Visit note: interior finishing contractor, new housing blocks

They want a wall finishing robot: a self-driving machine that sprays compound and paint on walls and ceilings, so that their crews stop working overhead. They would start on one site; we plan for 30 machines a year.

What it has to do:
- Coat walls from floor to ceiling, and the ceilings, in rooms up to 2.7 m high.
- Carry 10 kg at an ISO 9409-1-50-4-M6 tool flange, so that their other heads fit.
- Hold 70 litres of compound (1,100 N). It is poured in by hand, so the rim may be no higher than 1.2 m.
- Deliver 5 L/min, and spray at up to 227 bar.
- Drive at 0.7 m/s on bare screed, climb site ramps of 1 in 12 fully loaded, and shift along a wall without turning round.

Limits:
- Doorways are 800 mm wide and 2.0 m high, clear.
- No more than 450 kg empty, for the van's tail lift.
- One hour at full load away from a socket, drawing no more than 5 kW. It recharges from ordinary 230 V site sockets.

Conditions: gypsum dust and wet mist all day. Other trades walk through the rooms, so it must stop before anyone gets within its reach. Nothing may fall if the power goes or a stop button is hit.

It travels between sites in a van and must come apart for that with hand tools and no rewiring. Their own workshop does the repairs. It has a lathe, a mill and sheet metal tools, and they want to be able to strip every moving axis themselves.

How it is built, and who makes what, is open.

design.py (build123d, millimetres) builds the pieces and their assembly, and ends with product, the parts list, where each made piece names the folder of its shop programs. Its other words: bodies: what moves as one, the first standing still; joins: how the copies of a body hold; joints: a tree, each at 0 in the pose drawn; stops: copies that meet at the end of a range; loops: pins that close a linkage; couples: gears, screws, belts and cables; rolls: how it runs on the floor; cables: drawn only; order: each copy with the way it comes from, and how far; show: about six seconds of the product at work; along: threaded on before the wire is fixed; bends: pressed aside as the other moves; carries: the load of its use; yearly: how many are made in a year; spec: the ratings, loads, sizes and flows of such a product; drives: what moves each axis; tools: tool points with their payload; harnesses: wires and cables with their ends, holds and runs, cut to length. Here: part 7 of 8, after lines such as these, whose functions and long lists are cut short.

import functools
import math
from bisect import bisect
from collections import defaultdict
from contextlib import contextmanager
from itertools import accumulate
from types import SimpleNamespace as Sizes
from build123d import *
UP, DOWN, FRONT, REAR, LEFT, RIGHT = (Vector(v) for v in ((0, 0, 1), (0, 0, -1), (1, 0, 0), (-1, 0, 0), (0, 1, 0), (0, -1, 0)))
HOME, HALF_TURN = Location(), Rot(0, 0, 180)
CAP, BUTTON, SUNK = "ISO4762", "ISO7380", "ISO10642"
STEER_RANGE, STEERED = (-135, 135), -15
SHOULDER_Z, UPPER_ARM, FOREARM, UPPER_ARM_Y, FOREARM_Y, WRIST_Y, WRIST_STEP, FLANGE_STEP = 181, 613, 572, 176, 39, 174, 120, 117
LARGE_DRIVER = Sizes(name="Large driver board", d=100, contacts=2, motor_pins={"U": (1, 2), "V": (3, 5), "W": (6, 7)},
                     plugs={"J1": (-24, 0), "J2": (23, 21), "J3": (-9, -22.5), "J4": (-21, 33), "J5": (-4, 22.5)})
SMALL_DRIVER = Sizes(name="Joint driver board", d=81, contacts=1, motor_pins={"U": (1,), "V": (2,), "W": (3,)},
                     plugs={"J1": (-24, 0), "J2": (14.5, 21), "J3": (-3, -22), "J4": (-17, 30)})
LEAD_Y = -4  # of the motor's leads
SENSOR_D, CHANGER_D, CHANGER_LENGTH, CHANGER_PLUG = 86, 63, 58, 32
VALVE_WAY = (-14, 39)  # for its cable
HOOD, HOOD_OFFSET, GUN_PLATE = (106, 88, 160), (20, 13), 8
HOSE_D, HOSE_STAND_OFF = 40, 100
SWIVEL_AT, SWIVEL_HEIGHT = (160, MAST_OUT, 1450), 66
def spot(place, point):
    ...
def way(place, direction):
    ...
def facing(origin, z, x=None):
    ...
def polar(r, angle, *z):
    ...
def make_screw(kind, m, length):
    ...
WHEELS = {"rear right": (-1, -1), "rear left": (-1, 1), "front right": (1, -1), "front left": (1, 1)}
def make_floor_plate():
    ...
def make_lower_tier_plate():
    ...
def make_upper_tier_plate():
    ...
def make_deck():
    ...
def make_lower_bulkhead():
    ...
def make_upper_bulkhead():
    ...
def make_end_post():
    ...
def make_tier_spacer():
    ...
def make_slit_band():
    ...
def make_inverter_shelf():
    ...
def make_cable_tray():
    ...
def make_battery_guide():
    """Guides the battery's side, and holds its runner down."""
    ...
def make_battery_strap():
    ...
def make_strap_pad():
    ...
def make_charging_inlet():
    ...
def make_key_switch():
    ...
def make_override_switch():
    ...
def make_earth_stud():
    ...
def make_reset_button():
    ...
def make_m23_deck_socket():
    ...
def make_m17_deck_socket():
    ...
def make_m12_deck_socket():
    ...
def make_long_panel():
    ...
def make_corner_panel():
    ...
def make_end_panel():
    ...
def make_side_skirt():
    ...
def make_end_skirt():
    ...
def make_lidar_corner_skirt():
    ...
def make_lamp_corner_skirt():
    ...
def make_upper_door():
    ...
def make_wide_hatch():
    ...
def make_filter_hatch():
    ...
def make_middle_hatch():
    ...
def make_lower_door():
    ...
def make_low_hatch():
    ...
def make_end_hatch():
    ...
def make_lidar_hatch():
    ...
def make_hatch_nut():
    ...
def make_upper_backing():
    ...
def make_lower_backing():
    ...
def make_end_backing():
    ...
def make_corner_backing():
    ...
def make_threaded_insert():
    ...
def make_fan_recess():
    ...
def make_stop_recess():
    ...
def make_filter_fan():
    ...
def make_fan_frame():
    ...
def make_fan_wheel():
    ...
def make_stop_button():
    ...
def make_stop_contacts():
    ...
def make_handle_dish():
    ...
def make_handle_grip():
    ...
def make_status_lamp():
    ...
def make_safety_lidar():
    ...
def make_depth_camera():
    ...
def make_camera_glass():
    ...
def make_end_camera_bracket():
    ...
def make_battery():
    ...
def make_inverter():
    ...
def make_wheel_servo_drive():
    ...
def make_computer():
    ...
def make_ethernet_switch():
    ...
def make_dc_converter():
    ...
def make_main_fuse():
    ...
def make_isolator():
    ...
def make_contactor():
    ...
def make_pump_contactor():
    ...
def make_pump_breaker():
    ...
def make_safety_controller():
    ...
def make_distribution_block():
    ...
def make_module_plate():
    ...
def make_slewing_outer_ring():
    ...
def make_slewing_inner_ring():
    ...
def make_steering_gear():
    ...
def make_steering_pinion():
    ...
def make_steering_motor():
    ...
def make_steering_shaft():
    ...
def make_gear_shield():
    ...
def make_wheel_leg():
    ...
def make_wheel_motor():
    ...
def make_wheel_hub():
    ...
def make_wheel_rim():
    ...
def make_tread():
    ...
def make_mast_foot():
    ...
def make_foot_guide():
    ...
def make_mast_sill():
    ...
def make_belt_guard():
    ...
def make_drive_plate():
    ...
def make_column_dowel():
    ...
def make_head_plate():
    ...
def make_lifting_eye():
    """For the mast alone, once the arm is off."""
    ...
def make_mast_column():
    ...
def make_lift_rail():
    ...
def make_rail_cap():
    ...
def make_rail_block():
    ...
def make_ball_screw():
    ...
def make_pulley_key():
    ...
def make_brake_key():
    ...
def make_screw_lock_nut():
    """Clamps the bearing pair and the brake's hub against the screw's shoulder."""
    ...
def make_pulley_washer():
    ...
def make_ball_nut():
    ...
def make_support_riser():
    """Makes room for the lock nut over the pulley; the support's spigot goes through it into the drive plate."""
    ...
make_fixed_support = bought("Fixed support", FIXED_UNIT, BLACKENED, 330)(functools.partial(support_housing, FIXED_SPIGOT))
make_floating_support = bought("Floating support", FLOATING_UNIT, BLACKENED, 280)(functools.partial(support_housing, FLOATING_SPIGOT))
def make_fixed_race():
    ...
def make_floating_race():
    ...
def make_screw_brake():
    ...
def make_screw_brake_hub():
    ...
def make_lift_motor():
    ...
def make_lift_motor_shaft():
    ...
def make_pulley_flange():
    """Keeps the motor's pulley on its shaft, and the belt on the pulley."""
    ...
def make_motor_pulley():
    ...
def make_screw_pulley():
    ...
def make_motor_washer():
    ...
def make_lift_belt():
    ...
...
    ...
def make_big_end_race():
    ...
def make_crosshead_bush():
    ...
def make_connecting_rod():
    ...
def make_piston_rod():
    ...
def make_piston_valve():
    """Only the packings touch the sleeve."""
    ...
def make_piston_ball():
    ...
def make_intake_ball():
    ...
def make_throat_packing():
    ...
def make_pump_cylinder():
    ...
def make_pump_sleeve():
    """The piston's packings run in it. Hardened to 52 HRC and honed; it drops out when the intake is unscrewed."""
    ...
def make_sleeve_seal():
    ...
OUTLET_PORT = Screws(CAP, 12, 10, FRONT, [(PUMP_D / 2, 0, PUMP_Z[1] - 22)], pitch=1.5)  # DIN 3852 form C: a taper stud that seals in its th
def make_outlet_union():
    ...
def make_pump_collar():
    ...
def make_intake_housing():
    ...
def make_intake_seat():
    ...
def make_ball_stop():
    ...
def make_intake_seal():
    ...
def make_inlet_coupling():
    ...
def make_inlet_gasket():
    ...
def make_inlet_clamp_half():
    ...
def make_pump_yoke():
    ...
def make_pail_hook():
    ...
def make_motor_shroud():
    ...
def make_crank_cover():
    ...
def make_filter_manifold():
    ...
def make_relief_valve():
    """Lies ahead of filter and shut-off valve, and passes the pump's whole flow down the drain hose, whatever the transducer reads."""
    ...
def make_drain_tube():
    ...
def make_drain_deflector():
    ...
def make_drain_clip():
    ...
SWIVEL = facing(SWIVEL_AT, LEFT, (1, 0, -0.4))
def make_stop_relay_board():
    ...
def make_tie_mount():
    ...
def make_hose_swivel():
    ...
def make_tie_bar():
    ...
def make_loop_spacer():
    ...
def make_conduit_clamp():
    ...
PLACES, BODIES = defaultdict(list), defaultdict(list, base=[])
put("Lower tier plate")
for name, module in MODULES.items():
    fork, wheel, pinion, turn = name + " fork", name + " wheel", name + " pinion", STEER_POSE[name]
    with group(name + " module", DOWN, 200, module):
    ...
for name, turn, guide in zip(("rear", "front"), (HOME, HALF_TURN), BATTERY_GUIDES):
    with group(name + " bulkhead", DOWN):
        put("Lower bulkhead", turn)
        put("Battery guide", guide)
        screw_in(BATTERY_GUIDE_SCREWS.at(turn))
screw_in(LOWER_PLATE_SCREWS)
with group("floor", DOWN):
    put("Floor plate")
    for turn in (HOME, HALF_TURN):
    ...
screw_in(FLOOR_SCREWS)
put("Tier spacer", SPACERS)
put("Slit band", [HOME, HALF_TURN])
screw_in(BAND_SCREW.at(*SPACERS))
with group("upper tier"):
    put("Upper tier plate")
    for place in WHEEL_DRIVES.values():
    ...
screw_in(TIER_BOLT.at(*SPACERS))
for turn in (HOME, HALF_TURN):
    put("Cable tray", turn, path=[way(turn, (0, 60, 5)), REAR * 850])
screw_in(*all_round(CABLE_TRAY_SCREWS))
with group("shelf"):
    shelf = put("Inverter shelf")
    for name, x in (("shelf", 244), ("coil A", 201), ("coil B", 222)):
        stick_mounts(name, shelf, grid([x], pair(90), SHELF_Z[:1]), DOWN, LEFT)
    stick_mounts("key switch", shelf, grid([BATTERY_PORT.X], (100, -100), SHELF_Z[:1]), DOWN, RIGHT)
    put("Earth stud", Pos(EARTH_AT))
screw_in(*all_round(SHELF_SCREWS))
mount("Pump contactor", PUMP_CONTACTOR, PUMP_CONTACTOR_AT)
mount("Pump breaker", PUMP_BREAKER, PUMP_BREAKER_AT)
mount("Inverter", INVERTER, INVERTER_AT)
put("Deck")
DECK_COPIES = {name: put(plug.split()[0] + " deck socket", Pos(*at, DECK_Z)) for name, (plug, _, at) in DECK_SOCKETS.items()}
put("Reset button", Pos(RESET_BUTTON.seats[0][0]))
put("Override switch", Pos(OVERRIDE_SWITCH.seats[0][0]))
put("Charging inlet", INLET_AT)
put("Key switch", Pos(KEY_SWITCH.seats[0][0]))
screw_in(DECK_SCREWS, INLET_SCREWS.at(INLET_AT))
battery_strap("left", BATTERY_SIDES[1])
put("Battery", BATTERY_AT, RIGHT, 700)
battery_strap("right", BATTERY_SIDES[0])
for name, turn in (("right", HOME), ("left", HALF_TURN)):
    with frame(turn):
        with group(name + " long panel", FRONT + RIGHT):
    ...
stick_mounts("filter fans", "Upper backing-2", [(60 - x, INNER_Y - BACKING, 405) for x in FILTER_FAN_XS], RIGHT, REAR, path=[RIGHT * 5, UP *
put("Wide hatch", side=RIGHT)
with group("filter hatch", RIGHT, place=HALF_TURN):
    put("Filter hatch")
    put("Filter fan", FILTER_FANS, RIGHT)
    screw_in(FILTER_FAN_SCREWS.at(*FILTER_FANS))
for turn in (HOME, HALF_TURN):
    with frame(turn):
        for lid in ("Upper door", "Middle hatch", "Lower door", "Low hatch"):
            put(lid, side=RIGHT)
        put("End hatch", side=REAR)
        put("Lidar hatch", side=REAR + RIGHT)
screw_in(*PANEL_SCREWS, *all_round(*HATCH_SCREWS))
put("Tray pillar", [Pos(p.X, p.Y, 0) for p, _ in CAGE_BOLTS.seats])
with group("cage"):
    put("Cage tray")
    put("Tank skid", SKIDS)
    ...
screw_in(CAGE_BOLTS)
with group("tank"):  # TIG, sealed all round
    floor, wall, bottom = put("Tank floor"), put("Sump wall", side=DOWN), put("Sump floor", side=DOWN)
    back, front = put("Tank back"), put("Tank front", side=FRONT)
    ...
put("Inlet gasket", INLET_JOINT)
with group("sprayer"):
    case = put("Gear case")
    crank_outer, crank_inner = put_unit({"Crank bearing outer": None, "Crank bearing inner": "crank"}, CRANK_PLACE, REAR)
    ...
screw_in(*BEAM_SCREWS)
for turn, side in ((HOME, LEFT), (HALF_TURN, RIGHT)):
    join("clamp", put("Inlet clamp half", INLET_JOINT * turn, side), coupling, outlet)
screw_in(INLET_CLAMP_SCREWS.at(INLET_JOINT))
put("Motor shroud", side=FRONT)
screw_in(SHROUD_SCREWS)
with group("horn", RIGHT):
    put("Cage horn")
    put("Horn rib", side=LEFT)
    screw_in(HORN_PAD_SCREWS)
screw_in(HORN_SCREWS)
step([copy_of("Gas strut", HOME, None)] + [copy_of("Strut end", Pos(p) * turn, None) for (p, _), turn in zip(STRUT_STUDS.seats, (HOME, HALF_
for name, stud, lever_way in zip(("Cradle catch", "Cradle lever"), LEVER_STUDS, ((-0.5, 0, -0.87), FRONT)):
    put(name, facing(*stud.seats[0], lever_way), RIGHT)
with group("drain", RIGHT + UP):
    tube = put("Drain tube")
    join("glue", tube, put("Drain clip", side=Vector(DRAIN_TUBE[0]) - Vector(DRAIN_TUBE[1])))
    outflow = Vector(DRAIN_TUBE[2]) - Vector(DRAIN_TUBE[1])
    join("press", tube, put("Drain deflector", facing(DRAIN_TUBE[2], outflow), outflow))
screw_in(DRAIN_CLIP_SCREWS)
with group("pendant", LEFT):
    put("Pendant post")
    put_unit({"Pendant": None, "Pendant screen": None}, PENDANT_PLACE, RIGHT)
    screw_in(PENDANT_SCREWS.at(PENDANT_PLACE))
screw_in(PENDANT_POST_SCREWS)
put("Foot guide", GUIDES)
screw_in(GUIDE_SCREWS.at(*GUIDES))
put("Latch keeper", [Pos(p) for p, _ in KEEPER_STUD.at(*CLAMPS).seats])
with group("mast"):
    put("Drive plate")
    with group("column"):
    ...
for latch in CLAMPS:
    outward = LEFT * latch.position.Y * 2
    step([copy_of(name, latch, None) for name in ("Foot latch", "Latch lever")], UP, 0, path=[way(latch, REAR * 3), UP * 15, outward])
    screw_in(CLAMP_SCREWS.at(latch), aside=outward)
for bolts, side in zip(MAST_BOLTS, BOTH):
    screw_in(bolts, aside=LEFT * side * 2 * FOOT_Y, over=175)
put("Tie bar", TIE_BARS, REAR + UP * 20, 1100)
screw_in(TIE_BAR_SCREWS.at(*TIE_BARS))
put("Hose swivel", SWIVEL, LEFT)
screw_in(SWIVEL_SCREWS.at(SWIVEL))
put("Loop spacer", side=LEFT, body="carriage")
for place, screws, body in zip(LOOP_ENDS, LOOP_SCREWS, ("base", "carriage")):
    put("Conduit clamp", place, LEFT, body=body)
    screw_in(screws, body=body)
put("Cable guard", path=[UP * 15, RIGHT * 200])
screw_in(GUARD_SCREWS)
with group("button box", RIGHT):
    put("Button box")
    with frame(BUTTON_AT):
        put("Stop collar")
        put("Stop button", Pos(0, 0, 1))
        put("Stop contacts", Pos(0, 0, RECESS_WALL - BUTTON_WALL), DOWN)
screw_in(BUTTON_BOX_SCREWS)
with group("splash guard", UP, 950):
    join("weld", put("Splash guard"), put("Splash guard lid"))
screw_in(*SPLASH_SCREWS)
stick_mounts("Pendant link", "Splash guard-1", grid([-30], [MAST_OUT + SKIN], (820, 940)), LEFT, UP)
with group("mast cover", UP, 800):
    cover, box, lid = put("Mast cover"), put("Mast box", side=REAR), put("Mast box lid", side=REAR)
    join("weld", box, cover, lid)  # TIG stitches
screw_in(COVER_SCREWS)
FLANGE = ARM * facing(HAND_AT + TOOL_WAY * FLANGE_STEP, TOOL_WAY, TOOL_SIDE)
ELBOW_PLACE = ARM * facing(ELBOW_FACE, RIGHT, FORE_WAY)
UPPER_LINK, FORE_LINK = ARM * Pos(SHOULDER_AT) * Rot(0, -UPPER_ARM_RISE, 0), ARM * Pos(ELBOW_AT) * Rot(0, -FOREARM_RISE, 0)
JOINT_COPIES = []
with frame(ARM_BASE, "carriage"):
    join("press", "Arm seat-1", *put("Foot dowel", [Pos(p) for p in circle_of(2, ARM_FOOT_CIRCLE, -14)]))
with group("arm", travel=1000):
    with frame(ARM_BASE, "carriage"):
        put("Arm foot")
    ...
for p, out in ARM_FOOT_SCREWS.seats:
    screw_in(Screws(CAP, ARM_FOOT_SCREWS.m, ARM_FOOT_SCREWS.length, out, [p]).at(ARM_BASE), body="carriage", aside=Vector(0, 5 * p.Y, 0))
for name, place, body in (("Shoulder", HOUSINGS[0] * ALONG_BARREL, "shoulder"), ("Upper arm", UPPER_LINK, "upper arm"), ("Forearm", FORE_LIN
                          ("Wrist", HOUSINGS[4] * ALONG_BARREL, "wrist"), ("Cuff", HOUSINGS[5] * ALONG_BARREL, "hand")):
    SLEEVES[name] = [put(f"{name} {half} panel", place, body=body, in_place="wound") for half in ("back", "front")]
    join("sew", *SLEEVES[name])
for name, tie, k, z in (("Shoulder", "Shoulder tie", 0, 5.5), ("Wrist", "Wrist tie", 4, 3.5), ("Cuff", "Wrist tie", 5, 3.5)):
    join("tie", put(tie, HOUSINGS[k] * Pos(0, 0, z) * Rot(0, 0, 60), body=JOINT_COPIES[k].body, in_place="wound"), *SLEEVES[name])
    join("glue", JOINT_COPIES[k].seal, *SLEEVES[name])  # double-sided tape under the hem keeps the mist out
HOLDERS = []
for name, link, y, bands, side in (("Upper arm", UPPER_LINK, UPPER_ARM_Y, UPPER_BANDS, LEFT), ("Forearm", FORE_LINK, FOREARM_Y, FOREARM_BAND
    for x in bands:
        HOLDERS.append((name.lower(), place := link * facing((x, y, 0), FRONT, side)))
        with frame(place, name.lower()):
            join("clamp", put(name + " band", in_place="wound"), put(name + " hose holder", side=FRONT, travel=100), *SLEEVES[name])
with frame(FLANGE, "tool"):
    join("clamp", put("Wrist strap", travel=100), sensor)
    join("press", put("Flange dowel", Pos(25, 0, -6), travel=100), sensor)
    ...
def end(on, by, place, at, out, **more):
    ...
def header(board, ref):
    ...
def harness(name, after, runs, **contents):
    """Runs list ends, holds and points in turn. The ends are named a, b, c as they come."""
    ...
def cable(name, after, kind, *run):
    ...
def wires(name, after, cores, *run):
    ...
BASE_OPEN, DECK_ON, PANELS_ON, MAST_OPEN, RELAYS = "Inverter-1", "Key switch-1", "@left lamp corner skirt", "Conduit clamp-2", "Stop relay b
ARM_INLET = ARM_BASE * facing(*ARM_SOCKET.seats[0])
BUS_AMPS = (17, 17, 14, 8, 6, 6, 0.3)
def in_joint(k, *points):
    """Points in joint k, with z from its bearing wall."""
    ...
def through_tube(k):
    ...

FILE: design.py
def through_neck(k):
    j = JOINT_COPIES[k].size
    return [header(JOINT_COPIES[k].board, "J2"), *in_joint(k, (j.driver.plugs["J2"][0] + 11, 13, 45), (j.d / 2 - 13, 5, 20), (j.d / 2 - 5, 2, 3))]


BUS = [through_tube(0) + [end("Arm socket-1", "lead", ARM_INLET, (0, 0, -10), DOWN)],
       through_neck(0) + through_tube(1)[::-1],
       through_neck(1) + [spot(UPPER_LINK, (UPPER_ARM / 2, UPPER_ARM_Y, 0))] + through_neck(2)[::-1],
       through_tube(2) + [spot(ELBOW_PLACE, (50, 0, 82)), spot(FORE_LINK, (FOREARM / 2, FOREARM_Y, 0))] + through_neck(3)[::-1],
       through_tube(3) + through_neck(4)[::-1],
       through_tube(4) + through_neck(5)[::-1],
       through_tube(5) + [end("Force sensor-1", "Micro-Fit 2x2", FLANGE, (0, 0, -18), DOWN, row=way(FLANGE, FRONT))]]
for k, (run, amps) in enumerate(zip(BUS, BUS_AMPS)):
    run[0]["fitted_in_place"], (gauge, contacts) = True, (16, LARGE_DRIVER.contacts) if k < 3 else (18, SMALL_DRIVER.contacts)
    power = [(net, f"AWG{gauge} silicone {colour}", amps / contacts) for net, colour in (("WRISTS>+48V" if k == 3 else "+48V", "red"), ("GND", "black")) for _ in range(contacts)]
    wires(f"Arm bus {k + 1}", "Force sensor-1", power + [("CANH", "AWG22 silicone yellow", 0.1), ("CANL", "AWG22 silicone green", 0.1)], *run)[0]["cover"] = "twisted"
for k, c in enumerate(JOINT_COPIES):
    x, amps, driver = c.size.lead_x, c.size.amps, c.size.driver  # gives the rated torque through a reducer of 80%; a fifth more flows at the peak
    leads = [(phase, pin, colour) for phase, colour in zip("UVW", ("red", "white", "black")) for pin in driver.motor_pins[phase]]
    run = [end(c.stator, "lead", c.place, (x, LEAD_Y, c.size.stator_z[1]), UP), *in_joint(k, (x, LEAD_Y, 0), (x + 2, -6, 20), (14, -14, 45)), {**header(c.board, "J3"), "fitted_in_place": True}]
    harness(f"J{k + 1} motor", c.board, [run],
            wires=[[phase, f"a.{lead}", f"b.{pin}", "AWG18 PTFE " + colour, amps / driver.contacts] for lead, (phase, pin, colour) in enumerate(leads, 1)])
    wires(f"J{k + 1} brake", c.board, [("+48V", "AWG26 PTFE red", 0.07), ("BRAKE", "AWG26 PTFE blue", 0.07)],
          end(c.brake, "lead", c.place * Pos(0, 0, c.size.wall) * BRAKE_PLACE, (36, 7, 9), LEFT), *in_joint(k, polar(38.5, 145, 17), (-25, 27, 36)), header(c.board, "J4"))
cable("Gun valve", "@spray head", ("2x0.14 cable", 3.2, 0.1), end("Gun valve-1", "lead", FLANGE * VALVE_AT, (0, 16, 100), LEFT), spot(FLANGE, (*VALVE_WAY, CHANGER_LENGTH)), spot(FLANGE, (-60, 64, 0)),
      end("Force sensor-1", "M8 4", FLANGE * Rot(0, 0, 135), (SENSOR_D / 2, 0, -32), FRONT))
cable("Needle air", "@spray head", ("PU hose 4x2.5", 4), end("Gun valve-1", "fitting", FLANGE * VALVE_AT, (0, -10, GUN_PLATE_Z[1] + 50), UP), spot(FLANGE * GUN_AT, (34, 6, 192)),
      end("Spray gun-1", "fitting", FLANGE * GUN_AT, (17, -17, GUN_PLATE_Z[1] + 85), UP))


# ---------------------------------------------------------------- paint hoses; the corrugated hose carries paint and the gun's air along the arm

PAINT_HOSE, DRAIN_WAY = ("blue airless hose 16x10, 275 bar", 16), (Vector(DRAIN_TUBE[0]) - Vector(DRAIN_TUBE[1])).normalized()
cable("Pump hose", "@pendant", PAINT_HOSE, end("Outlet union-1", "fitting", PUMP_AXIS * facing(*OUTLET_PORT.seats[0]), (0, 0, 70), UP), (-400, 72, 1088),
      end("Filter manifold-1", "fitting", Pos(MANIFOLD_AT), (40, 0, 0), FRONT))
cable("Paint hose", MAST_OPEN, PAINT_HOSE, end("Filter manifold-1", "fitting", HOME, PAINT_OUTLET, UP), (-490, 145, 1510), (-300, 145, 1540), (-60, 132, 1505),
      (70, 128, 1440), (105, 130, 1330), (10, 145, 1245), (-90, 162, 1320), (-60, 172, 1415), (10, 172, 1468),  # a spare turn hangs beside the mast
      end("Hose swivel-1", "fitting", SWIVEL, (-30, 0, SWIVEL_HEIGHT), REAR))
cable("Drain hose", "@pendant", ("black rubber hose 16x10", 16), end("Filter manifold-1", "fitting", Pos(MANIFOLD_AT), (-95, 0, 0), REAR), (-692, 95, 1155), (-680, -90, 1222),
      end("Drain tube-1", "fitting", HOME, DRAIN_TUBE[0], DRAIN_WAY))


def hose(d, finish, *through):
    return {"d": d, "finish": finish, "through": [[body, Vector(at), Vector(direction).normalized()] for body, at, direction in through]}


# The corrugated hose and its two lines to gun and valve are drawn along their way, without cut lengths
# The joints' ranges are the arm's own. The spray tool's settings in the controller keep J1 to J6 within these, from the pose as drawn, for its hoses and the mast
# The shoulder would meet carriage and mast from about 90; at 70 its sleeve is 60 from the mast. For a wall on the left, the base turns round
SPRAY_LIMITS = ((-45, 70), (-45, 45), (-130, 10), (-90, 90), (-90, 90), (-90, 90))
HOSE_RINGS = [(body, spot(place, (HOSE_STAND_OFF, 0, 0)), way(place, UP)) for body, place in HOLDERS]
HOSE_START, HOSE_END = ("base", spot(SWIVEL, (10, 0, SWIVEL_HEIGHT)), way(SWIVEL, FRONT)), ("forearm", spot(FORE_LINK, (515, 86, 84)), way(FORE_LINK, (1, 0.6, -0.7)))
HOSES = [hose(HOSE_D, "black rubber", HOSE_START, ("carriage", (600, 265, 1232), (1, -0.1, -0.1)), ("upper arm", (760, 195, 1212), (0.4, -1, -0.1)), *HOSE_RINGS[:2],
              ("upper arm", (1050, -145, 1565), (0.5, -0.7, 0.35)), ("forearm", (1013, -228, 1490), (-0.6, -0.25, -1)), *HOSE_RINGS[2:], HOSE_END),
         *(hose(d, finish, HOSE_END, ("forearm", spot(FORE_LINK, (610, 96 + y / 2, 68)), way(FORE_LINK, (1, 0.2, -0.7))),
                ("wrist", spot(FLANGE, (y - 22, -122, -55)), way(FLANGE, (-0.3, 0.4, 1))), ("tool", spot(FLANGE, (-68, -38, z - 30)), way(FLANGE, (0, 1, 1))),
                *(("tool", spot(FLANGE, (*at, z)), way(FLANGE, FRONT)) for at in ((HOOD_OFFSET[0] - HOOD[0] / 2, y), port)))
           for d, finish, y, z, port in ((11, "#1a2450 rubber", 3, 134, (HOOD_OFFSET[0] - 22, 3)), (8, "black rubber", 24, 110, tuple(spot(VALVE_AT, (0, 16, 0)))[:2])))]




def arm_at(*angles):
    return {f"J{k}": min(max(angle, low), high) for k, (angle, (low, high)) in enumerate(zip(angles, SPRAY_LIMITS), 1)}


def steered(heading):
    return {corner + " steer": heading - STEERED for corner in WHEELS}


SHOW = [{"move": {**steered(0), **arm_at(16, 24, -41, 48, 23, 45), "scanner pan": 90}, "seconds": 1.2},
        {"move": {"roll": 200, "scanner pan": 150}, "seconds": 0.6},
        {"move": {**arm_at(16, -17, -82, -34, 23), "lift": 700, "crank": 1080}, "seconds": 1.6},
        {"move": {**arm_at(48, -17, -82, -34, -9), "scanner pan": 60}, "seconds": 0.5},
        {"move": {**arm_at(48, 24, -41, 48, -9), "lift": 0, "crank": 2160}, "seconds": 1.6},
        {"move": steered(90), "seconds": 0.6}]

if __name__ == "__main__":
    assembly = Compound(children=[
        PLACES["Lower tier plate"][0] * make_lower_tier_plate(),  # Lower tier plate-1
        *[place * make_module_plate() for place in PLACES["Module plate"]],  # Module plate
        *[place * make_steering_motor() for place in PLACES["Steering motor"]],  # Steering motor
        *[place * make_steering_shaft() for place in PLACES["Steering shaft"]],  # Steering shaft
        *[place * make_screw(CAP, 5, 16) for place in PLACES["Cap screw M5x16"]],  # Cap screw M5x16
        *[place * make_slewing_outer_ring() for place in PLACES["Slewing outer ring"]],  # Slewing outer ring
        *[place * make_slewing_inner_ring() for place in PLACES["Slewing inner ring"]],  # Slewing inner ring
        *[place * make_steering_pinion() for place in PLACES["Steering pinion"]],  # Steering pinion
        *[place * make_steering_gear() for place in PLACES["Steering gear"]],  # Steering gear
        *[place * make_gear_shield() for place in PLACES["Gear shield"]],  # Gear shield
        *[place * make_wheel_leg() for place in PLACES["Wheel leg"]],  # Wheel leg
        *[place * make_screw(CAP, 5, 45) for place in PLACES["Cap screw M5x45"]],  # Cap screw M5x45
        *[place * make_wheel_motor() for place in PLACES["Wheel motor"]],  # Wheel motor
        *[place * make_wheel_hub() for place in PLACES["Wheel hub"]],  # Wheel hub
        *[place * make_screw(CAP, 5, 20) for place in PLACES["Cap screw M5x20"]],  # Cap screw M5x20
        *[place * make_wheel_rim() for place in PLACES["Wheel rim"]],  # Wheel rim
        *[place * make_tread() for place in PLACES["Tread"]],  # Tread
        *[place * make_screw(SUNK, 6, 20) for place in PLACES["Countersunk screw M6x20"]],  # Countersunk screw M6x20
        *[place * make_screw(SUNK, 8, 20) for place in PLACES["Countersunk screw M8x20"]],  # Countersunk screw M8x20
        *[place * make_lower_bulkhead() for place in PLACES["Lower bulkhead"]],  # Lower bulkhead
        *[place * make_battery_guide() for place in PLACES["Battery guide"]],  # Battery guide
        *[place * make_screw(CAP, 6, 20) for place in PLACES["Cap screw M6x20"]],  # Cap screw M6x20
        *[place * make_screw(SUNK, 5, 25) for place in PLACES["Countersunk screw M5x25"]],  # Countersunk screw M5x25
        PLACES["Floor plate"][0] * make_floor_plate(),  # Floor plate-1
        *[place * make_end_camera_bracket() for place in PLACES["End camera bracket"]],  # End camera bracket
        *[place * make_screw(CAP, 5, 12) for place in PLACES["Cap screw M5x12"]],  # Cap screw M5x12
        *[place * make_depth_camera() for place in PLACES["Depth camera"]],  # Depth camera
        *[place * make_camera_glass() for place in PLACES["Camera glass"]],  # Camera glass
        *[place * make_screw(CAP, 4, 8) for place in PLACES["Cap screw M4x8"]],  # Cap screw M4x8
        *[place * make_screw(SUNK, 5, 20) for place in PLACES["Countersunk screw M5x20"]],  # Countersunk screw M5x20
        *[place * make_tier_spacer() for place in PLACES["Tier spacer"]],  # Tier spacer
        *[place * make_slit_band() for place in PLACES["Slit band"]],  # Slit band
        *[place * make_screw(BUTTON, 4, 6) for place in PLACES["Black button screw M4x6"]],  # Black button screw M4x6
        PLACES["Upper tier plate"][0] * make_upper_tier_plate(),  # Upper tier plate-1
        *[place * make_wheel_servo_drive() for place in PLACES["Wheel servo drive"]],  # Wheel servo drive
        *[place * make_screw(CAP, 4, 10) for place in PLACES["Cap screw M4x10"]],  # Cap screw M4x10
        PLACES["Main fuse"][0] * make_main_fuse(),  # Main fuse-1
        PLACES["Isolator"][0] * make_isolator(),  # Isolator-1
        *[place * make_contactor() for place in PLACES["Contactor"]],  # Contactor
        PLACES["Distribution block"][0] * make_distribution_block(),  # Distribution block-1
        PLACES["DC converter"][0] * make_dc_converter(),  # DC converter-1
        PLACES["Computer"][0] * make_computer(),  # Computer-1
        PLACES["Ethernet switch"][0] * make_ethernet_switch(),  # Ethernet switch-1
        PLACES["Safety controller"][0] * make_safety_controller(),  # Safety controller-1
        *[place * make_board_pillar() for place in PLACES["Board pillar"]],  # Board pillar
        PLACES["Stop relay board"][0] * make_stop_relay_board(),  # Stop relay board-1
        *[place * make_screw(CAP, 3, 6) for place in PLACES["Cap screw M3x6"]],  # Cap screw M3x6
        *[place * make_safety_lidar() for place in PLACES["Safety lidar"]],  # Safety lidar
        *[place * make_upper_bulkhead() for place in PLACES["Upper bulkhead"]],  # Upper bulkhead
        *[place * make_end_post() for place in PLACES["End post"]],  # End post
        *[place * make_tie_mount() for place in PLACES["Tie mount"]],  # Tie mount
        *[place * make_screw(CAP, 8, 65) for place in PLACES["Cap screw M8x65"]],  # Cap screw M8x65
        *[place * make_cable_tray() for place in PLACES["Cable tray"]],  # Cable tray
        *[place * make_screw(BUTTON, 4, 10) for place in PLACES["Button screw M4x10"]],  # Button screw M4x10
        PLACES["Inverter shelf"][0] * make_inverter_shelf(),  # Inverter shelf-1
        PLACES["Earth stud"][0] * make_earth_stud(),  # Earth stud-1
        PLACES["Pump contactor"][0] * make_pump_contactor(),  # Pump contactor-1
        PLACES["Pump breaker"][0] * make_pump_breaker(),  # Pump breaker-1
        PLACES["Inverter"][0] * make_inverter(),  # Inverter-1
        PLACES["Deck"][0] * make_deck(),  # Deck-1
        *[place * make_m23_deck_socket() for place in PLACES["M23 deck socket"]],  # M23 deck socket
        *[place * make_m12_deck_socket() for place in PLACES["M12 deck socket"]],  # M12 deck socket
        PLACES["M17 deck socket"][0] * make_m17_deck_socket(),  # M17 deck socket-1
        PLACES["Reset button"][0] * make_reset_button(),  # Reset button-1
        PLACES["Override switch"][0] * make_override_switch(),  # Override switch-1
        PLACES["Charging inlet"][0] * make_charging_inlet(),  # Charging inlet-1
        PLACES["Key switch"][0] * make_key_switch(),  # Key switch-1
        *[place * make_screw(BUTTON, 3, 8) for place in PLACES["Black button screw M3x8"]],  # Black button screw M3x8
        *[place * make_battery_strap() for place in PLACES["Battery strap"]],  # Battery strap
        *[place * make_strap_pad() for place in PLACES["Strap pad"]],  # Strap pad
        *[place * make_screw(CAP, 6, 16) for place in PLACES["Black cap screw M6x16"]],  # Black cap screw M6x16
        PLACES["Battery"][0] * make_battery(),  # Battery-1
        *[place * make_long_panel() for place in PLACES["Long panel"]],  # Long panel
        *[place * make_upper_backing() for place in PLACES["Upper backing"]],  # Upper backing
        *[place * make_hatch_nut() for place in PLACES["Hatch nut"]],  # Hatch nut
        *[place * make_status_lamp() for place in PLACES["Status lamp"]],  # Status lamp
        *[place * make_screw(BUTTON, 4, 6) for place in PLACES["Panel screw M4x6"]],  # Panel screw M4x6
        *[place * make_corner_panel() for place in PLACES["Corner panel"]],  # Corner panel
        *[place * make_corner_backing() for place in PLACES["Corner backing"]],  # Corner backing
        *[place * make_fan_recess() for place in PLACES["Fan recess"]],  # Fan recess
        *[place * make_threaded_insert() for place in PLACES["Threaded insert"]],  # Threaded insert
        *[place * make_fan_frame() for place in PLACES["Fan frame"]],  # Fan frame
        *[place * make_fan_wheel() for place in PLACES["Fan wheel"]],  # Fan wheel
        *[place * make_screw(BUTTON, 4, 16) for place in PLACES["Black button screw M4x16"]],  # Black button screw M4x16
        *[place * make_screw(BUTTON, 4, 10) for place in PLACES["Panel screw M4x10"]],  # Panel screw M4x10
        *[place * make_stop_recess() for place in PLACES["Stop recess"]],  # Stop recess
        *[place * make_stop_button() for place in PLACES["Stop button"]],  # Stop button
        *[place * make_stop_contacts() for place in PLACES["Stop contacts"]],  # Stop contacts
        *[place * make_end_panel() for place in PLACES["End panel"]],  # End panel
        *[place * make_end_backing() for place in PLACES["End backing"]],  # End backing
        *[place * make_side_skirt() for place in PLACES["Side skirt"]],  # Side skirt
        *[place * make_lower_backing() for place in PLACES["Lower backing"]],  # Lower backing
        *[place * make_end_skirt() for place in PLACES["End skirt"]],  # End skirt
        *[place * make_lidar_corner_skirt() for place in PLACES["Lidar corner skirt"]],  # Lidar corner skirt
        *[place * make_handle_dish() for place in PLACES["Handle dish"]],  # Handle dish
        *[place * make_handle_grip() for place in PLACES["Handle grip"]],  # Handle grip
        *[place * make_screw(BUTTON, 6, 12) for place in PLACES["Button screw M6x12"]],  # Button screw M6x12
        *[place * make_lamp_corner_skirt() for place in PLACES["Lamp corner skirt"]],  # Lamp corner skirt
        PLACES["Wide hatch"][0] * make_wide_hatch(),  # Wide hatch-1
        PLACES["Filter hatch"][0] * make_filter_hatch(),  # Filter hatch-1
        *[place * make_filter_fan() for place in PLACES["Filter fan"]],  # Filter fan
        *[place * make_upper_door() for place in PLACES["Upper door"]],  # Upper door
        *[place * make_middle_hatch() for place in PLACES["Middle hatch"]],  # Middle hatch
        *[place * make_lower_door() for place in PLACES["Lower door"]],  # Lower door
        *[place * make_low_hatch() for place in PLACES["Low hatch"]],  # Low hatch
        *[place * make_end_hatch() for place in PLACES["End hatch"]],  # End hatch
        *[place * make_lidar_hatch() for place in PLACES["Lidar hatch"]],  # Lidar hatch
        *[place * make_tray_pillar() for place in PLACES["Tray pillar"]],  # Tray pillar
        PLACES["Cage tray"][0] * make_cage_tray(),  # Cage tray-1
        *[place * make_tank_skid() for place in PLACES["Tank skid"]],  # Tank skid
        *[place * make_screw(SUNK, 4, 12) for place in PLACES["Countersunk screw M4x12"]],  # Countersunk screw M4x12
        *[place * make_cage_end() for place in PLACES["Cage end"]],  # Cage end
        *[place * make_cage_rail() for place in PLACES["Cage rail"]],  # Cage rail
        *[place * make_cage_handle() for place in PLACES["Cage handle"]],  # Cage handle
        *[place * make_screw(CAP, 8, 20) for place in PLACES["Cap screw M8x20"]],  # Cap screw M8x20
        *[place * make_tray_ledge() for place in PLACES["Tray ledge"]],  # Tray ledge
        *[place * make_screw(BUTTON, 6, 25) for place in PLACES["Button screw M6x25"]],  # Button screw M6x25
        *[place * make_screw(BUTTON, 4, 20) for place in PLACES["Button screw M4x20"]],  # Button screw M4x20
        *[place * make_screw(BUTTON, 5, 20) for place in PLACES["Button screw M5x20"]],  # Button screw M5x20
        *[place * make_screw(SUNK, 10, 75) for place in PLACES["Countersunk screw M10x75"]],  # Countersunk screw M10x75
        PLACES["Tank floor"][0] * make_tank_floor(),  # Tank floor-1
        PLACES["Sump wall"][0] * make_sump_wall(),  # Sump wall-1
        PLACES["Sump floor"][0] * make_sump_floor(),  # Sump floor-1
        PLACES["Tank back"][0] * make_tank_back(),  # Tank back-1
        PLACES["Tank front"][0] * make_tank_front(),  # Tank front-1
        *[place * make_tank_side() for place in PLACES["Tank side"]],  # Tank side
        PLACES["Tank outlet"][0] * make_tank_outlet(),  # Tank outlet-1
        *[place * make_tank_stand() for place in PLACES["Tank stand"]],  # Tank stand
        PLACES["Accessory pad"][0] * make_accessory_pad(),  # Accessory pad-1
        PLACES["Drain boss"][0] * make_drain_boss(),  # Drain boss-1
        *[place * make_tank_foot() for place in PLACES["Tank foot"]],  # Tank foot
        *[place * make_foot_nut() for place in PLACES["Foot nut"]],  # Foot nut
        *[place * make_handle_pad() for place in PLACES["Handle pad"]],  # Handle pad
        *[place * make_tank_handle() for place in PLACES["Tank handle"]],  # Tank handle
        *[place * make_screw(BUTTON, 4, 10) for place in PLACES["Black button screw M4x10"]],  # Black button screw M4x10
        PLACES["Drain valve"][0] * make_drain_valve(),  # Drain valve-1
        PLACES["Inlet gasket"][0] * make_inlet_gasket(),  # Inlet gasket-1
        PLACES["Gear case"][0] * make_gear_case(),  # Gear case-1
        PLACES["Crank bearing outer"][0] * make_crank_bearing_outer(),  # Crank bearing outer-1
        PLACES["Crank bearing inner"][0] * make_crank_bearing_inner(),  # Crank bearing inner-1
        *[place * make_screw(CAP, 6, 25) for place in PLACES["Black cap screw M6x25"]],  # Black cap screw M6x25
        PLACES["Crankshaft"][0] * make_crankshaft(),  # Crankshaft-1
        *[place * make_layshaft_bearing_outer() for place in PLACES["Layshaft bearing outer"]],  # Layshaft bearing outer
        *[place * make_layshaft_bearing_inner() for place in PLACES["Layshaft bearing inner"]],  # Layshaft bearing inner
        *[place * make_yoke_dowel() for place in PLACES["Yoke dowel"]],  # Yoke dowel
        *[place * make_cover_dowel() for place in PLACES["Cover dowel"]],  # Cover dowel
        PLACES["Crank shim"][0] * make_crank_shim(),  # Crank shim-1
        PLACES["Crank key"][0] * make_crank_key(),  # Crank key-1
        PLACES["Crank wheel"][0] * make_crank_wheel(),  # Crank wheel-1
        *[place * make_crank_washer() for place in PLACES["Crank washer"]],  # Crank washer
        *[place * make_screw(BUTTON, 8, 16) for place in PLACES["Button screw M8x16"]],  # Button screw M8x16
        PLACES["Layshaft"][0] * make_layshaft(),  # Layshaft-1
        PLACES["Layshaft key"][0] * make_layshaft_key(),  # Layshaft key-1
        PLACES["First wheel"][0] * make_first_wheel(),  # First wheel-1
        PLACES["Gear case cover"][0] * make_gear_case_cover(),  # Gear case cover-1
        PLACES["Pump motor"][0] * make_pump_motor(),  # Pump motor-1
        PLACES["Pump motor shaft"][0] * make_pump_motor_shaft(),  # Pump motor shaft-1
        *[place * make_screw(SUNK, 6, 25) for place in PLACES["Countersunk screw M6x25"]],  # Countersunk screw M6x25
        PLACES["Pump yoke"][0] * make_pump_yoke(),  # Pump yoke-1
        PLACES["Crosshead bush"][0] * make_crosshead_bush(),  # Crosshead bush-1
        PLACES["Piston rod"][0] * make_piston_rod(),  # Piston rod-1
        PLACES["Connecting rod"][0] * make_connecting_rod(),  # Connecting rod-1
        PLACES["Small end bush"][0] * make_small_end_bush(),  # Small end bush-1
        PLACES["Big end bearing"][0] * make_big_end_bearing(),  # Big end bearing-1
        PLACES["Big end race"][0] * make_big_end_race(),  # Big end race-1
        PLACES["Wrist pin"][0] * make_wrist_pin(),  # Wrist pin-1
        PLACES["Pump collar"][0] * make_pump_collar(),  # Pump collar-1
        PLACES["Throat packing"][0] * make_throat_packing(),  # Throat packing-1
        PLACES["Piston ball"][0] * make_piston_ball(),  # Piston ball-1
        PLACES["Piston valve"][0] * make_piston_valve(),  # Piston valve-1
        PLACES["Pump cylinder"][0] * make_pump_cylinder(),  # Pump cylinder-1
        PLACES["Sleeve seal"][0] * make_sleeve_seal(),  # Sleeve seal-1
        PLACES["Pump sleeve"][0] * make_pump_sleeve(),  # Pump sleeve-1
        PLACES["Outlet union"][0] * make_outlet_union(),  # Outlet union-1
        PLACES["Intake housing"][0] * make_intake_housing(),  # Intake housing-1
        PLACES["Intake seat"][0] * make_intake_seat(),  # Intake seat-1
        PLACES["Intake ball"][0] * make_intake_ball(),  # Intake ball-1
        PLACES["Ball stop"][0] * make_ball_stop(),  # Ball stop-1
        PLACES["Intake seal"][0] * make_intake_seal(),  # Intake seal-1
        PLACES["Inlet coupling"][0] * make_inlet_coupling(),  # Inlet coupling-1
        *[place * make_screw(CAP, 8, 80) for place in PLACES["Black cap screw M8x80"]],  # Black cap screw M8x80
        PLACES["Pail hook"][0] * make_pail_hook(),  # Pail hook-1
        *[place * make_screw(BUTTON, 6, 20) for place in PLACES["Button screw M6x20"]],  # Button screw M6x20
        PLACES["Crank cover"][0] * make_crank_cover(),  # Crank cover-1
        *[place * make_screw(CAP, 4, 16) for place in PLACES["Cap screw M4x16"]],  # Cap screw M4x16
        PLACES["Cradle side"][0] * make_cradle_side(),  # Cradle side-1
        *[place * make_cradle_rib() for place in PLACES["Cradle rib"]],  # Cradle rib
        *[place * make_rib_cleat() for place in PLACES["Rib cleat"]],  # Rib cleat
        *[place * make_screw(CAP, 6, 35) for place in PLACES["Cap screw M6x35"]],  # Cap screw M6x35
        *[place * make_screw(CAP, 6, 25) for place in PLACES["Cap screw M6x25"]],  # Cap screw M6x25
        PLACES["Cradle plate"][0] * make_cradle_plate(),  # Cradle plate-1
        PLACES["Cage beam"][0] * make_cage_beam(),  # Cage beam-1
        *[place * make_beam_washer() for place in PLACES["Beam washer"]],  # Beam washer
        *[place * make_screw(CAP, 10, 55) for place in PLACES["Cap screw M10x55"]],  # Cap screw M10x55
        *[place * make_screw(CAP, 8, 25) for place in PLACES["Cap screw M8x25"]],  # Cap screw M8x25
        PLACES["Filter manifold"][0] * make_filter_manifold(),  # Filter manifold-1
        PLACES["Relief valve"][0] * make_relief_valve(),  # Relief valve-1
        *[place * make_screw(CAP, 8, 35) for place in PLACES["Black cap screw M8x35"]],  # Black cap screw M8x35
        *[place * make_inlet_clamp_half() for place in PLACES["Inlet clamp half"]],  # Inlet clamp half
        PLACES["Motor shroud"][0] * make_motor_shroud(),  # Motor shroud-1
        PLACES["Cage horn"][0] * make_cage_horn(),  # Cage horn-1
        PLACES["Horn rib"][0] * make_horn_rib(),  # Horn rib-1
        PLACES["Gas strut"][0] * make_gas_strut(),  # Gas strut-1
        *[place * make_strut_end() for place in PLACES["Strut end"]],  # Strut end
        PLACES["Cradle catch"][0] * make_cradle_catch(),  # Cradle catch-1
        PLACES["Cradle lever"][0] * make_cradle_lever(),  # Cradle lever-1
        PLACES["Drain tube"][0] * make_drain_tube(),  # Drain tube-1
        PLACES["Drain clip"][0] * make_drain_clip(),  # Drain clip-1
        PLACES["Drain deflector"][0] * make_drain_deflector(),  # Drain deflector-1
        PLACES["Pendant post"][0] * make_pendant_post(),  # Pendant post-1
        PLACES["Pendant"][0] * make_pendant(),  # Pendant-1
        PLACES["Pendant screen"][0] * make_pendant_screen(),  # Pendant screen-1
        *[place * make_foot_guide() for place in PLACES["Foot guide"]],  # Foot guide
        *[place * make_screw(SUNK, 4, 30) for place in PLACES["Countersunk screw M4x30"]],  # Countersunk screw M4x30
        *[place * make_latch_keeper() for place in PLACES["Latch keeper"]],  # Latch keeper
        PLACES["Drive plate"][0] * make_drive_plate(),  # Drive plate-1
        PLACES["Mast column"][0] * make_mast_column(),  # Mast column-1
        *[place * make_column_dowel() for place in PLACES["Column dowel"]],  # Column dowel
        *[place * make_screw(CAP, 6, 30) for place in PLACES["Cap screw M6x30"]],  # Cap screw M6x30
        PLACES["Lift motor"][0] * make_lift_motor(),  # Lift motor-1
        PLACES["Lift motor shaft"][0] * make_lift_motor_shaft(),  # Lift motor shaft-1
        *[place * make_motor_washer() for place in PLACES["Motor washer"]],  # Motor washer
        PLACES["Support riser"][0] * make_support_riser(),  # Support riser-1
        PLACES["Fixed support"][0] * make_fixed_support(),  # Fixed support-1
        PLACES["Fixed race"][0] * make_fixed_race(),  # Fixed race-1
        PLACES["Screw brake"][0] * make_screw_brake(),  # Screw brake-1
        PLACES["Screw brake hub"][0] * make_screw_brake_hub(),  # Screw brake hub-1
        *[place * make_screw(CAP, 5, 60) for place in PLACES["Cap screw M5x60"]],  # Cap screw M5x60
        *[place * make_lift_buffer() for place in PLACES["Lift buffer"]],  # Lift buffer
        PLACES["Home sensor"][0] * make_home_sensor(),  # Home sensor-1
        PLACES["Ball screw"][0] * make_ball_screw(),  # Ball screw-1
        PLACES["Ball nut"][0] * make_ball_nut(),  # Ball nut-1
        PLACES["Nut block"][0] * make_nut_block(),  # Nut block-1
        PLACES["Brake key"][0] * make_brake_key(),  # Brake key-1
        PLACES["Screw lock nut"][0] * make_screw_lock_nut(),  # Screw lock nut-1
        PLACES["Pulley key"][0] * make_pulley_key(),  # Pulley key-1
        PLACES["Screw pulley"][0] * make_screw_pulley(),  # Screw pulley-1
        PLACES["Pulley washer"][0] * make_pulley_washer(),  # Pulley washer-1
        PLACES["Motor pulley"][0] * make_motor_pulley(),  # Motor pulley-1
        PLACES["Lift belt"][0] * make_lift_belt(),  # Lift belt-1
        PLACES["Pulley flange"][0] * make_pulley_flange(),  # Pulley flange-1
        *[place * make_mast_sill() for place in PLACES["Mast sill"]],  # Mast sill
        PLACES["Mast foot"][0] * make_mast_foot(),  # Mast foot-1
        *[place * make_screw(CAP, 8, 50) for place in PLACES["Cap screw M8x50"]],  # Cap screw M8x50
        *[place * make_belt_guard() for place in PLACES["Belt guard"]],  # Belt guard
        PLACES["Left lip"][0] * make_left_lip(),  # Left lip-1
        PLACES["Right lip"][0] * make_right_lip(),  # Right lip-1
        *[place * make_lift_rail() for place in PLACES["Lift rail"]],  # Lift rail
        *[place * make_rail_cap() for place in PLACES["Rail cap"]],  # Rail cap
        *[place * make_rail_block() for place in PLACES["Rail block"]],  # Rail block
        PLACES["Head plate"][0] * make_head_plate(),  # Head plate-1
        PLACES["Floating support"][0] * make_floating_support(),  # Floating support-1
        PLACES["Floating race"][0] * make_floating_race(),  # Floating race-1
        *[place * make_screw(CAP, 5, 25) for place in PLACES["Cap screw M5x25"]],  # Cap screw M5x25
        PLACES["Lifting eye"][0] * make_lifting_eye(),  # Lifting eye-1
        PLACES["Carriage plate"][0] * make_carriage_plate(),  # Carriage plate-1
        PLACES["Arm seat"][0] * make_arm_seat(),  # Arm seat-1
        *[place * make_screw(SUNK, 8, 40) for place in PLACES["Countersunk screw M8x40"]],  # Countersunk screw M8x40
        *[place * make_seat_gusset() for place in PLACES["Seat gusset"]],  # Seat gusset
        PLACES["Lift servo drive"][0] * make_lift_servo_drive(),  # Lift servo drive-1
        PLACES["Arm controller"][0] * make_arm_controller(),  # Arm controller-1
        PLACES["Compressor"][0] * make_compressor(),  # Compressor-1
        PLACES["Right mast side"][0] * make_right_mast_side(),  # Right mast side-1
        PLACES["Scanner shelf"][0] * make_scanner_shelf(),  # Scanner shelf-1
        PLACES["Can foot"][0] * make_can_foot(),  # Can foot-1
        PLACES["Scanner can"][0] * make_scanner_can(),  # Scanner can-1
        PLACES["Pan motor"][0] * make_pan_motor(),  # Pan motor-1
        PLACES["Pan output"][0] * make_pan_output(),  # Pan output-1
        PLACES["Puck cradle"][0] * make_puck_cradle(),  # Puck cradle-1
        PLACES["Lidar puck"][0] * make_lidar_puck(),  # Lidar puck-1
        PLACES["Puck top"][0] * make_puck_top(),  # Puck top-1
        PLACES["Scanner brace"][0] * make_scanner_brace(),  # Scanner brace-1
        *[place * make_mast_handle() for place in PLACES["Mast handle"]],  # Mast handle
        *[place * make_screw(SUNK, 8, 25) for place in PLACES["Countersunk screw M8x25"]],  # Countersunk screw M8x25
        PLACES["Left mast side"][0] * make_left_mast_side(),  # Left mast side-1
        PLACES["Air receiver"][0] * make_air_receiver(),  # Air receiver-1
        *[place * make_camera_spacer() for place in PLACES["Camera spacer"]],  # Camera spacer
        PLACES["Mast camera bracket"][0] * make_mast_camera_bracket(),  # Mast camera bracket-1
        *[place * make_foot_latch() for place in PLACES["Foot latch"]],  # Foot latch
        *[place * make_latch_lever() for place in PLACES["Latch lever"]],  # Latch lever
        *[place * make_screw(CAP, 10, 25) for place in PLACES["Cap screw M10x25"]],  # Cap screw M10x25
        *[place * make_tie_bar() for place in PLACES["Tie bar"]],  # Tie bar
        PLACES["Hose swivel"][0] * make_hose_swivel(),  # Hose swivel-1
        PLACES["Loop spacer"][0] * make_loop_spacer(),  # Loop spacer-1
        *[place * make_conduit_clamp() for place in PLACES["Conduit clamp"]],  # Conduit clamp
        *[place * make_screw(CAP, 5, 40) for place in PLACES["Cap screw M5x40"]],  # Cap screw M5x40
        PLACES["Cable guard"][0] * make_cable_guard(),  # Cable guard-1
        PLACES["Button box"][0] * make_button_box(),  # Button box-1
        PLACES["Stop collar"][0] * make_stop_collar(),  # Stop collar-1
        *[place * make_screw(CAP, 4, 80) for place in PLACES["Cap screw M4x80"]],  # Cap screw M4x80
        PLACES["Splash guard"][0] * make_splash_guard(),  # Splash guard-1
        PLACES["Splash guard lid"][0] * make_splash_guard_lid(),  # Splash guard lid-1
        PLACES["Mast cover"][0] * make_mast_cover(),  # Mast cover-1
        PLACES["Mast box"][0] * make_mast_box(),  # Mast box-1
        PLACES["Mast box lid"][0] * make_mast_box_lid(),  # Mast box lid-1
        *[place * make_foot_dowel() for place in PLACES["Foot dowel"]],  # Foot dowel
        PLACES["Arm foot"][0] * make_arm_foot(),  # Arm foot-1
        PLACES["Arm socket"][0] * make_arm_socket(),  # Arm socket-1
        *[place * make_large_housing() for place in PLACES["Large housing"]],  # Large housing
        *[place * make_large_stator() for place in PLACES["Large stator"]],  # Large stator
        *[place * make_rotor_bearing_outer() for place in PLACES["Rotor bearing outer"]],  # Rotor bearing outer
        *[place * make_rotor_bearing_inner() for place in PLACES["Rotor bearing inner"]],  # Rotor bearing inner
        *[place * make_large_rotor_shaft() for place in PLACES["Large rotor shaft"]],  # Large rotor shaft
        *[place * make_large_rotor() for place in PLACES["Large rotor"]],  # Large rotor
        *[place * make_tube_bush() for place in PLACES["Tube bush"]],  # Tube bush
        *[place * make_large_reducer_ring() for place in PLACES["Large reducer ring"]],  # Large reducer ring
        *[place * make_large_reducer_output() for place in PLACES["Large reducer output"]],  # Large reducer output

        *[place * make_large_wave_generator() for place in PLACES["Large wave generator"]],  # Large wave generator
        *[place * make_screw(CAP, 5, 55) for place in PLACES["Black cap screw M5x55"]],  # Black cap screw M5x55
        *[place * make_large_rotor_spacer() for place in PLACES["Large rotor spacer"]],  # Large rotor spacer
        *[place * make_large_hub() for place in PLACES["Large hub"]],  # Large hub
        *[place * make_large_cable_tube() for place in PLACES["Large cable tube"]],  # Large cable tube
        *[place * make_joint_dowel() for place in PLACES["Joint dowel"]],  # Joint dowel
        *[place * make_large_seal_ring() for place in PLACES["Large seal ring"]],  # Large seal ring
        *[place * make_large_wiper() for place in PLACES["Large wiper"]],  # Large wiper
        *[place * make_clutch_shim() for place in PLACES["Clutch shim"]],  # Clutch shim
        *[place * make_friction_disc() for place in PLACES["Friction disc"]],  # Friction disc
        *[place * make_clutch_lining() for place in PLACES["Clutch lining"]],  # Clutch lining
        *[place * make_brake_star() for place in PLACES["Brake star"]],  # Brake star
        *[place * make_large_wave_spring() for place in PLACES["Large wave spring"]],  # Large wave spring
        *[place * make_clutch_nut() for place in PLACES["Clutch nut"]],  # Clutch nut
        *[place * make_motor_encoder_ring() for place in PLACES["Motor encoder ring"]],  # Motor encoder ring
        *[place * make_brake_solenoid() for place in PLACES["Brake solenoid"]],  # Brake solenoid
        *[place * make_screw(CAP, 3, 8) for place in PLACES["Cap screw M3x8"]],  # Cap screw M3x8
        *[place * make_large_driver_board() for place in PLACES["Large driver board"]],  # Large driver board
        *[place * make_encoder_collar() for place in PLACES["Encoder collar"]],  # Encoder collar
        *[place * make_joint_encoder_ring() for place in PLACES["Joint encoder ring"]],  # Joint encoder ring
        *[place * make_collar_set_screw() for place in PLACES["Collar set screw"]],  # Collar set screw
        *[place * make_screw(SUNK, 5, 16) for place in PLACES["Countersunk screw M5x16"]],  # Countersunk screw M5x16
        PLACES["Upper arm tube"][0] * make_upper_arm_tube(),  # Upper arm tube-1
        PLACES["Shoulder tube end"][0] * make_shoulder_tube_end(),  # Shoulder tube end-1
        PLACES["Elbow tube end"][0] * make_elbow_tube_end(),  # Elbow tube end-1
        PLACES["Medium housing"][0] * make_medium_housing(),  # Medium housing-1
        PLACES["Medium stator"][0] * make_medium_stator(),  # Medium stator-1
        PLACES["Medium rotor shaft"][0] * make_medium_rotor_shaft(),  # Medium rotor shaft-1
        PLACES["Medium rotor"][0] * make_medium_rotor(),  # Medium rotor-1
        PLACES["Medium reducer ring"][0] * make_medium_reducer_ring(),  # Medium reducer ring-1
        PLACES["Medium reducer output"][0] * make_medium_reducer_output(),  # Medium reducer output-1
        PLACES["Medium wave generator"][0] * make_medium_wave_generator(),  # Medium wave generator-1
        *[place * make_screw(CAP, 4, 45) for place in PLACES["Black cap screw M4x45"]],  # Black cap screw M4x45
        PLACES["Medium rotor spacer"][0] * make_medium_rotor_spacer(),  # Medium rotor spacer-1
        PLACES["Medium hub"][0] * make_medium_hub(),  # Medium hub-1
        PLACES["Medium cable tube"][0] * make_medium_cable_tube(),  # Medium cable tube-1
        *[place * make_screw(CAP, 5, 16) for place in PLACES["Black cap screw M5x16"]],  # Black cap screw M5x16
        PLACES["Medium seal ring"][0] * make_medium_seal_ring(),  # Medium seal ring-1
        PLACES["Medium wiper"][0] * make_medium_wiper(),  # Medium wiper-1
        PLACES["Medium wave spring"][0] * make_medium_wave_spring(),  # Medium wave spring-1
        PLACES["Elbow bracket"][0] * make_elbow_bracket(),  # Elbow bracket-1
        PLACES["Forearm tube"][0] * make_forearm_tube(),  # Forearm tube-1
        *[place * make_forearm_tube_end() for place in PLACES["Forearm tube end"]],  # Forearm tube end
        *[place * make_screw(SUNK, 4, 10) for place in PLACES["Countersunk screw M4x10"]],  # Countersunk screw M4x10
        *[place * make_small_housing() for place in PLACES["Small housing"]],  # Small housing
        *[place * make_small_stator() for place in PLACES["Small stator"]],  # Small stator
        *[place * make_small_rotor_shaft() for place in PLACES["Small rotor shaft"]],  # Small rotor shaft
